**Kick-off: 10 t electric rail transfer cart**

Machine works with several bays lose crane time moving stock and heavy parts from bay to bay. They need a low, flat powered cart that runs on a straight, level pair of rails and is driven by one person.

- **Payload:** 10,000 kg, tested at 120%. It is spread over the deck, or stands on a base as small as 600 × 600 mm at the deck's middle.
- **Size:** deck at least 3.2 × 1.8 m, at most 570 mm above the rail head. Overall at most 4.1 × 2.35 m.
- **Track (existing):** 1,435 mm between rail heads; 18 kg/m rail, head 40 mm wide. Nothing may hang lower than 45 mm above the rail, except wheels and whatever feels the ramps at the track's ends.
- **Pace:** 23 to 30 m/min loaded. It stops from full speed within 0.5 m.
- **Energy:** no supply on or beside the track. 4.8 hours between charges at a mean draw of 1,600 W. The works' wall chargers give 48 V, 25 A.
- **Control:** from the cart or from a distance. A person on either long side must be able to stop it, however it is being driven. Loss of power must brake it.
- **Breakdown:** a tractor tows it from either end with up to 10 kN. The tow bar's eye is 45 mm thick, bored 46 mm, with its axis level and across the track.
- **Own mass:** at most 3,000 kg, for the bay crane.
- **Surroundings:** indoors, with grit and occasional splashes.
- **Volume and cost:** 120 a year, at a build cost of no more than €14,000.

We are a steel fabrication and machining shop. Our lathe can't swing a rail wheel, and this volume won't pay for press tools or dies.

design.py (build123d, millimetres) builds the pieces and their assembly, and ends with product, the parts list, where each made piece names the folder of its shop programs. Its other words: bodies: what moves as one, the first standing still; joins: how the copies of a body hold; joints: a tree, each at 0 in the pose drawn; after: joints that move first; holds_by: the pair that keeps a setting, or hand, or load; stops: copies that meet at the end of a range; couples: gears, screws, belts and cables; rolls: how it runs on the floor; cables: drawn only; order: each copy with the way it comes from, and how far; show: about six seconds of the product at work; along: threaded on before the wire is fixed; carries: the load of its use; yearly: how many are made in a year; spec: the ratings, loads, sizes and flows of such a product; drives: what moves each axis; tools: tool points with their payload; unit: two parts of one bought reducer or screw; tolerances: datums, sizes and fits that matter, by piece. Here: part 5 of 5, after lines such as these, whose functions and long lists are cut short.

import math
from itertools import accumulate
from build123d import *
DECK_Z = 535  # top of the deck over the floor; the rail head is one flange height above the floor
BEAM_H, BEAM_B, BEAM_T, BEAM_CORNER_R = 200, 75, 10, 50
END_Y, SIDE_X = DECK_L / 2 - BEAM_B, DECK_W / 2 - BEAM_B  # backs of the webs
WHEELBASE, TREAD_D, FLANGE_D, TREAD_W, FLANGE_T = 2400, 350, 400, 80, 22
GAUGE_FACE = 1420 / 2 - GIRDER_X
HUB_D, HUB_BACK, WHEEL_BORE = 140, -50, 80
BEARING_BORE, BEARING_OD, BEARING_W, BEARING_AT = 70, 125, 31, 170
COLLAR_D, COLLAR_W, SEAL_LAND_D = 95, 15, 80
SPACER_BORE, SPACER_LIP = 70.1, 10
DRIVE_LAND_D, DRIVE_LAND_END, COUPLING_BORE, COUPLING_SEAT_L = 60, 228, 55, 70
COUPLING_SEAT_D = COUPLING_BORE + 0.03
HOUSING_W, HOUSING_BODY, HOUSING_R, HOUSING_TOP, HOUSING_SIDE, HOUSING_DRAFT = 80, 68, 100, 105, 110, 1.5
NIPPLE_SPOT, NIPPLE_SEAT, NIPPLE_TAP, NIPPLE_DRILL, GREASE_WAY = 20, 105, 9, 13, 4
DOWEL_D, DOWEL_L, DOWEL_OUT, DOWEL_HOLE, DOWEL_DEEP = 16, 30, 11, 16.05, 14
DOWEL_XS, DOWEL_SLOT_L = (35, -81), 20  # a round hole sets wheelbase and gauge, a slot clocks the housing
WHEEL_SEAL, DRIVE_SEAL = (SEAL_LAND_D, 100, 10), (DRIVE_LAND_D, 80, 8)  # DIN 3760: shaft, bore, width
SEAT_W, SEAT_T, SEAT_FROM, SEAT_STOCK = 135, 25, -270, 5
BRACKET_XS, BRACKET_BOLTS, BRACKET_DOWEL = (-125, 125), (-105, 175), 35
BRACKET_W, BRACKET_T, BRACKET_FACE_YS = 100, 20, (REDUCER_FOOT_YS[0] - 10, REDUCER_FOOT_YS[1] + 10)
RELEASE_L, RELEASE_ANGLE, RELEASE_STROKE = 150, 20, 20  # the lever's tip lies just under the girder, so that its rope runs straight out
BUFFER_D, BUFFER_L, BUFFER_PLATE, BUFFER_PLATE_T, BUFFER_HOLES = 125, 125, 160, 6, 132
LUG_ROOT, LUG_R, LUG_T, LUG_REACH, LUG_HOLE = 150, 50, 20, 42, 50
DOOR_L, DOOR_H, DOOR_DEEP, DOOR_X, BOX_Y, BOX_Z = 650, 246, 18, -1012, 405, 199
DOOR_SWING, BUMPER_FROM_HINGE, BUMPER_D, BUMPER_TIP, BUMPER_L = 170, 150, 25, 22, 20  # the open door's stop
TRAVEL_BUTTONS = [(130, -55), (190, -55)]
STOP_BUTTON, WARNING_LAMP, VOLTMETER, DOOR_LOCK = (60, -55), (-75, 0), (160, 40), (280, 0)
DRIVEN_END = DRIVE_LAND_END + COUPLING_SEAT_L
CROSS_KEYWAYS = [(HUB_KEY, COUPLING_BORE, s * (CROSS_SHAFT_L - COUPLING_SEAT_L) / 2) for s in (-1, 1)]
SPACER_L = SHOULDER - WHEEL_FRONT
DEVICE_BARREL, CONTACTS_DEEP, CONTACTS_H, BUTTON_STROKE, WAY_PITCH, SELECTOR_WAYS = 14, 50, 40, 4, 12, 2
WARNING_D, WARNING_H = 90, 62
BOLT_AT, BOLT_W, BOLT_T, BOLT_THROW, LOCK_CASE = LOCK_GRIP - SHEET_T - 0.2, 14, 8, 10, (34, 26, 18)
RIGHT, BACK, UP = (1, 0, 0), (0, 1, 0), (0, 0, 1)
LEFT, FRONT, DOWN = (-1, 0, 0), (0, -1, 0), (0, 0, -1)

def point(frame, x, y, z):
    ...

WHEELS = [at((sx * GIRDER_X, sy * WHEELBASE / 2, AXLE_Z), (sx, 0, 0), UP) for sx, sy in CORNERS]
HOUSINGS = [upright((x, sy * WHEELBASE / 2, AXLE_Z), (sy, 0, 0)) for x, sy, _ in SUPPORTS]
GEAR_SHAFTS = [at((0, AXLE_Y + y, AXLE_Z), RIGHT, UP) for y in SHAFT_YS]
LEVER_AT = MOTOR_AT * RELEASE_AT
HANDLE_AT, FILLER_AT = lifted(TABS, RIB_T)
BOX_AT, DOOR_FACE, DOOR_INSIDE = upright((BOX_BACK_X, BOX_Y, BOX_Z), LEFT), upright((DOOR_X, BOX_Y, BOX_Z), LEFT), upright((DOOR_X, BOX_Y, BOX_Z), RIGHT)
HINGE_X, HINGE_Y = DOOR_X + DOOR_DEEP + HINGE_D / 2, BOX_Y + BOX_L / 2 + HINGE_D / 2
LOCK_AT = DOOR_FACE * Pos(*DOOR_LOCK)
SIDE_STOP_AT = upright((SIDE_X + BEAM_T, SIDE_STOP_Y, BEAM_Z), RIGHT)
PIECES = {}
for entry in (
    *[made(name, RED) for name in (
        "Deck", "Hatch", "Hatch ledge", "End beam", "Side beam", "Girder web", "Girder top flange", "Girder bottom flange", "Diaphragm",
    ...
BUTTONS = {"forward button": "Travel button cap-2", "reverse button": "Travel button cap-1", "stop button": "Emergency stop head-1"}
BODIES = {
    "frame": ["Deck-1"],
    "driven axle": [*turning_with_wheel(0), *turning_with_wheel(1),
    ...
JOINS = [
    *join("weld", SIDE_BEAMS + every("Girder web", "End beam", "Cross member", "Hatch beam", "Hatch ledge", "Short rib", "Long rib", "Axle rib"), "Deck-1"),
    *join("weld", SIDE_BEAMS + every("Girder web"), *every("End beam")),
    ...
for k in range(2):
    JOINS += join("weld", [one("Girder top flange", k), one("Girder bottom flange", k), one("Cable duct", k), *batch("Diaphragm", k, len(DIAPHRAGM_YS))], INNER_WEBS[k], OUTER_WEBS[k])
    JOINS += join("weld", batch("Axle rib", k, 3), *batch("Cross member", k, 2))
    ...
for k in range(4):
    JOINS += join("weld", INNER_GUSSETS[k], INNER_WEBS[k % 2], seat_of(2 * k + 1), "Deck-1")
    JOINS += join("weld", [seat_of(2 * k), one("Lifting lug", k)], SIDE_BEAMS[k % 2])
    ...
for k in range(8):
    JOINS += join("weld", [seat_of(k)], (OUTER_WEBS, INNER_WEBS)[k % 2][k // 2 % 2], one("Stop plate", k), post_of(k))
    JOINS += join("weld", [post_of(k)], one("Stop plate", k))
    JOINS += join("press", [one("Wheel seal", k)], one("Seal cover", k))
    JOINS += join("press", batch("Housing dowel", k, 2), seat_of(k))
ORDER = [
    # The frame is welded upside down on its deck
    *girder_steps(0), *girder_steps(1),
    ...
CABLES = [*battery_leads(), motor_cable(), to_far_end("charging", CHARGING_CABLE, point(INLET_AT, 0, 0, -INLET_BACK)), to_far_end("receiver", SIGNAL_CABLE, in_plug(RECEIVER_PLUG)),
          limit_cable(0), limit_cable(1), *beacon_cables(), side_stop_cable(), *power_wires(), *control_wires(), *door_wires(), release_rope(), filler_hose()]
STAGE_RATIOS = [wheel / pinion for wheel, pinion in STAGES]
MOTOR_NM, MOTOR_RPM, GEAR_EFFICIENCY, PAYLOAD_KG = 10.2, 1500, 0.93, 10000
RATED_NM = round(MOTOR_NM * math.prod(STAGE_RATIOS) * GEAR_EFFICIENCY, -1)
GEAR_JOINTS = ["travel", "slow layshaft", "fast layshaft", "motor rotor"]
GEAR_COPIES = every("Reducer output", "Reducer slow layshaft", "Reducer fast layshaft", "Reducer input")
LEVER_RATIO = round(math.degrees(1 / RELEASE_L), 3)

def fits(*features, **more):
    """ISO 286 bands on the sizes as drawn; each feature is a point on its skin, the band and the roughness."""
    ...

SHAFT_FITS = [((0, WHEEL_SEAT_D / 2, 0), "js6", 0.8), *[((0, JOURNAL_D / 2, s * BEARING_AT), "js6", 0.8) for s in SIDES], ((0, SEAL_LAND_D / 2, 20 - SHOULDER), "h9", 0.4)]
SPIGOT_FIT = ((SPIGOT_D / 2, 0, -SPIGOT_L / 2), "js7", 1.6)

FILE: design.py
TOLERANCES = {
    "Bearing housing": {**fits(((BEARING_OD / 2, 0, 0), "H7", 0.8), ((DOWEL_XS[0] + DOWEL_HOLE / 2, HOUSING_TOP - DOWEL_DEEP / 2, 0), "H8", 1.6)),
                        "datums": [[0, HOUSING_TOP, 0], [HOUSING_SIDE, 0, 0]]},
    "Wheel": fits(((0, WHEEL_BORE / 2, 0), "H7", 0.8), ((0, TREAD_D / 2, GAUGE_FACE + TREAD_W / 2), "h9", 1.6)),
    "Idle shaft": fits(*SHAFT_FITS),
    "Driven shaft": fits(*SHAFT_FITS, ((0, COUPLING_SEAT_D / 2, COUPLING_SEAT_L / 2 - DRIVEN_END), "js6", 0.8), ((0, DRIVE_LAND_D / 2, 14 - DRIVE_LAND_END), "h9", 0.4)),
    "Cross shaft": fits(*[((0, COUPLING_SEAT_D / 2, z), "js6", 0.8) for _, _, z in CROSS_KEYWAYS]),
    "Spacer": fits(((SPACER_BORE / 2, 0, SPACER_L / 2), "H8", 1.6), ((SEAL_LAND_D / 2, 0, SPACER_L - 20), "h9", 0.4)),
    "End cover": fits(SPIGOT_FIT),
    "Seal cover": fits(SPIGOT_FIT, ((WHEEL_SEAL[1] / 2, 0, 0), "H8", 1.6)),
    "Drive cover": fits(SPIGOT_FIT, ((DRIVE_SEAL[1] / 2, 0, 0), "H8", 1.6)),
    **{name: fits(*[((x + DOWEL_D / 2, 0, SEAT_T / 2), "H7", 1.6) for x in DOWEL_XS]) for name in ("Right seat", "Left seat")},
    "Drive bracket": fits(((DOWEL_D / 2, BRACKET_DOWEL, BRACKET_T / 2), "H7", 1.6), position=0.2),
}


def spinning(name, body, frame):
    return {"name": name, "type": "hinge", "on": "frame", "moves": body, "at": list(frame.position), "axis": list(RIGHT)}


product = {
    "name": "Electric rail transfer cart, 10 t",
    "yearly": 120,
    "pieces": PIECES,
    "bodies": BODIES,
    "joins": JOINS,
    # The limit levers, the key switches, the inlet's lid and the handset's keys move too; they are drawn at rest, with no joint
    "joints": [
        spinning("travel", "driven axle", GEAR_SHAFTS[0]),
        spinning("left idle wheel", "left idle wheel", WHEELS[2]),
        spinning("right idle wheel", "right idle wheel", WHEELS[3]),
        *[spinning(name, name, frame) for name, frame in zip(GEAR_JOINTS[1:], GEAR_SHAFTS[1:])],
        {"name": "door", "type": "hinge", "on": "frame", "moves": "door", "at": [HINGE_X, HINGE_Y, BOX_Z], "axis": list(DOWN), "range": [0, DOOR_SWING],
         "after": {"latch": BOLT_THROW}, "holds_by": ["Lock bolt-1", "Control box-1"]},
        {"name": "latch", "type": "slide", "on": "door", "moves": "latch", "at": list(LOCK_AT.position), "axis": list(BACK), "range": [0, BOLT_THROW]},
        *[{"name": name, "type": "slide", "on": "door", "moves": name, "at": list(point(DOOR_FACE, *place, 0)), "axis": list(RIGHT), "range": [0, BUTTON_STROKE]}
          for name, place in zip(BUTTONS, (*reversed(TRAVEL_BUTTONS), STOP_BUTTON))],
        {"name": "side stop button", "type": "slide", "on": "frame", "moves": "side stop button", "at": list(SIDE_STOP_AT.position), "axis": list(LEFT), "range": [0, BUTTON_STROKE]},
        {"name": "brake release", "type": "slide", "on": "frame", "moves": "brake release", "at": list(HANDLE_AT.position), "axis": list(LEFT), "range": [0, RELEASE_STROKE],
         "holds_by": ["Release handle-1", "Release sleeve-1"]},
        {"name": "brake lever", "type": "hinge", "on": "frame", "moves": "brake lever", "at": list(LEVER_AT.position), "axis": list(-LEVER_AT.y_axis.direction),
         "range": [0, LEVER_RATIO * RELEASE_STROKE]},
    ],
    "stops": [{"joint": "door", "at": DOOR_SWING, "between": ["Door-1", "Door bumper-1"]}],
    "couples": [{"follows": GEAR_JOINTS[k + 1], "drive": GEAR_JOINTS[k], "ratio": -ratio, "between": [GEAR_COPIES[k + 1], GEAR_COPIES[k]], "unit": True}
                for k, ratio in enumerate(STAGE_RATIOS)]
    + [{"follows": "brake lever", "drive": "brake release", "ratio": LEVER_RATIO, "cable": True}],
    "drives": [{"joint": "travel", "by": ["Motor housing-1", "Motor rotor-1"], "rated": RATED_NM, "peak": 2 * RATED_NM,
                "speed": round(6 * MOTOR_RPM / math.prod(STAGE_RATIOS)), "brake": True}],
    "rolls": {"along": list(FRONT), "driven_by": "travel",
              "wheels": [["travel", "Wheel-1"], ["travel", "Wheel-2"], ["left idle wheel", "Wheel-3"], ["right idle wheel", "Wheel-4"]]},
    # The whole load may stand on the hatch, on 600 x 600 or more
    "tools": [{"on": "Hatch-1", "at": [0, 0, DECK_Z], "payload_kg": PAYLOAD_KG}],
    "carries": [{"on": ["Deck-1", "Hatch-1"], "newtons": round(9.81 * PAYLOAD_KG)}],
    "cables": CABLES,
    "order": ORDER,
    "tolerances": TOLERANCES,
    "show": [{"light": True, "seconds": 0.2}, {"move": {"forward button": BUTTON_STROKE}, "seconds": 0.2}, {"move": {"travel": 360}, "seconds": 2.7, "steady": True},
             {"move": {"forward button": 0, "reverse button": BUTTON_STROKE}, "seconds": 0.4}, {"move": {"travel": 0}, "seconds": 2.7, "steady": True},
             {"move": {"reverse button": 0}, "seconds": 0.2}],
    "spec": {"grams": 2700000, "volts": 48, "watts": 1600, "run_hours": 4.8,
             "flows": [{"of": "grease", "in": list(point(HOUSINGS[0], 0, -NIPPLE_SEAT, 0)), "out": list(point(HOUSINGS[0], 0, -BEARING_OD / 2 - 1, 0)), "bore": 2}],
             "size": [SIDE_X + BEAM_T + LUG_REACH + LUG_R - DOOR_X + WARNING_H, 2 * (END_Y + BEAM_T + BUFFER_PLATE_T + BUFFER_L), DECK_Z]},
}
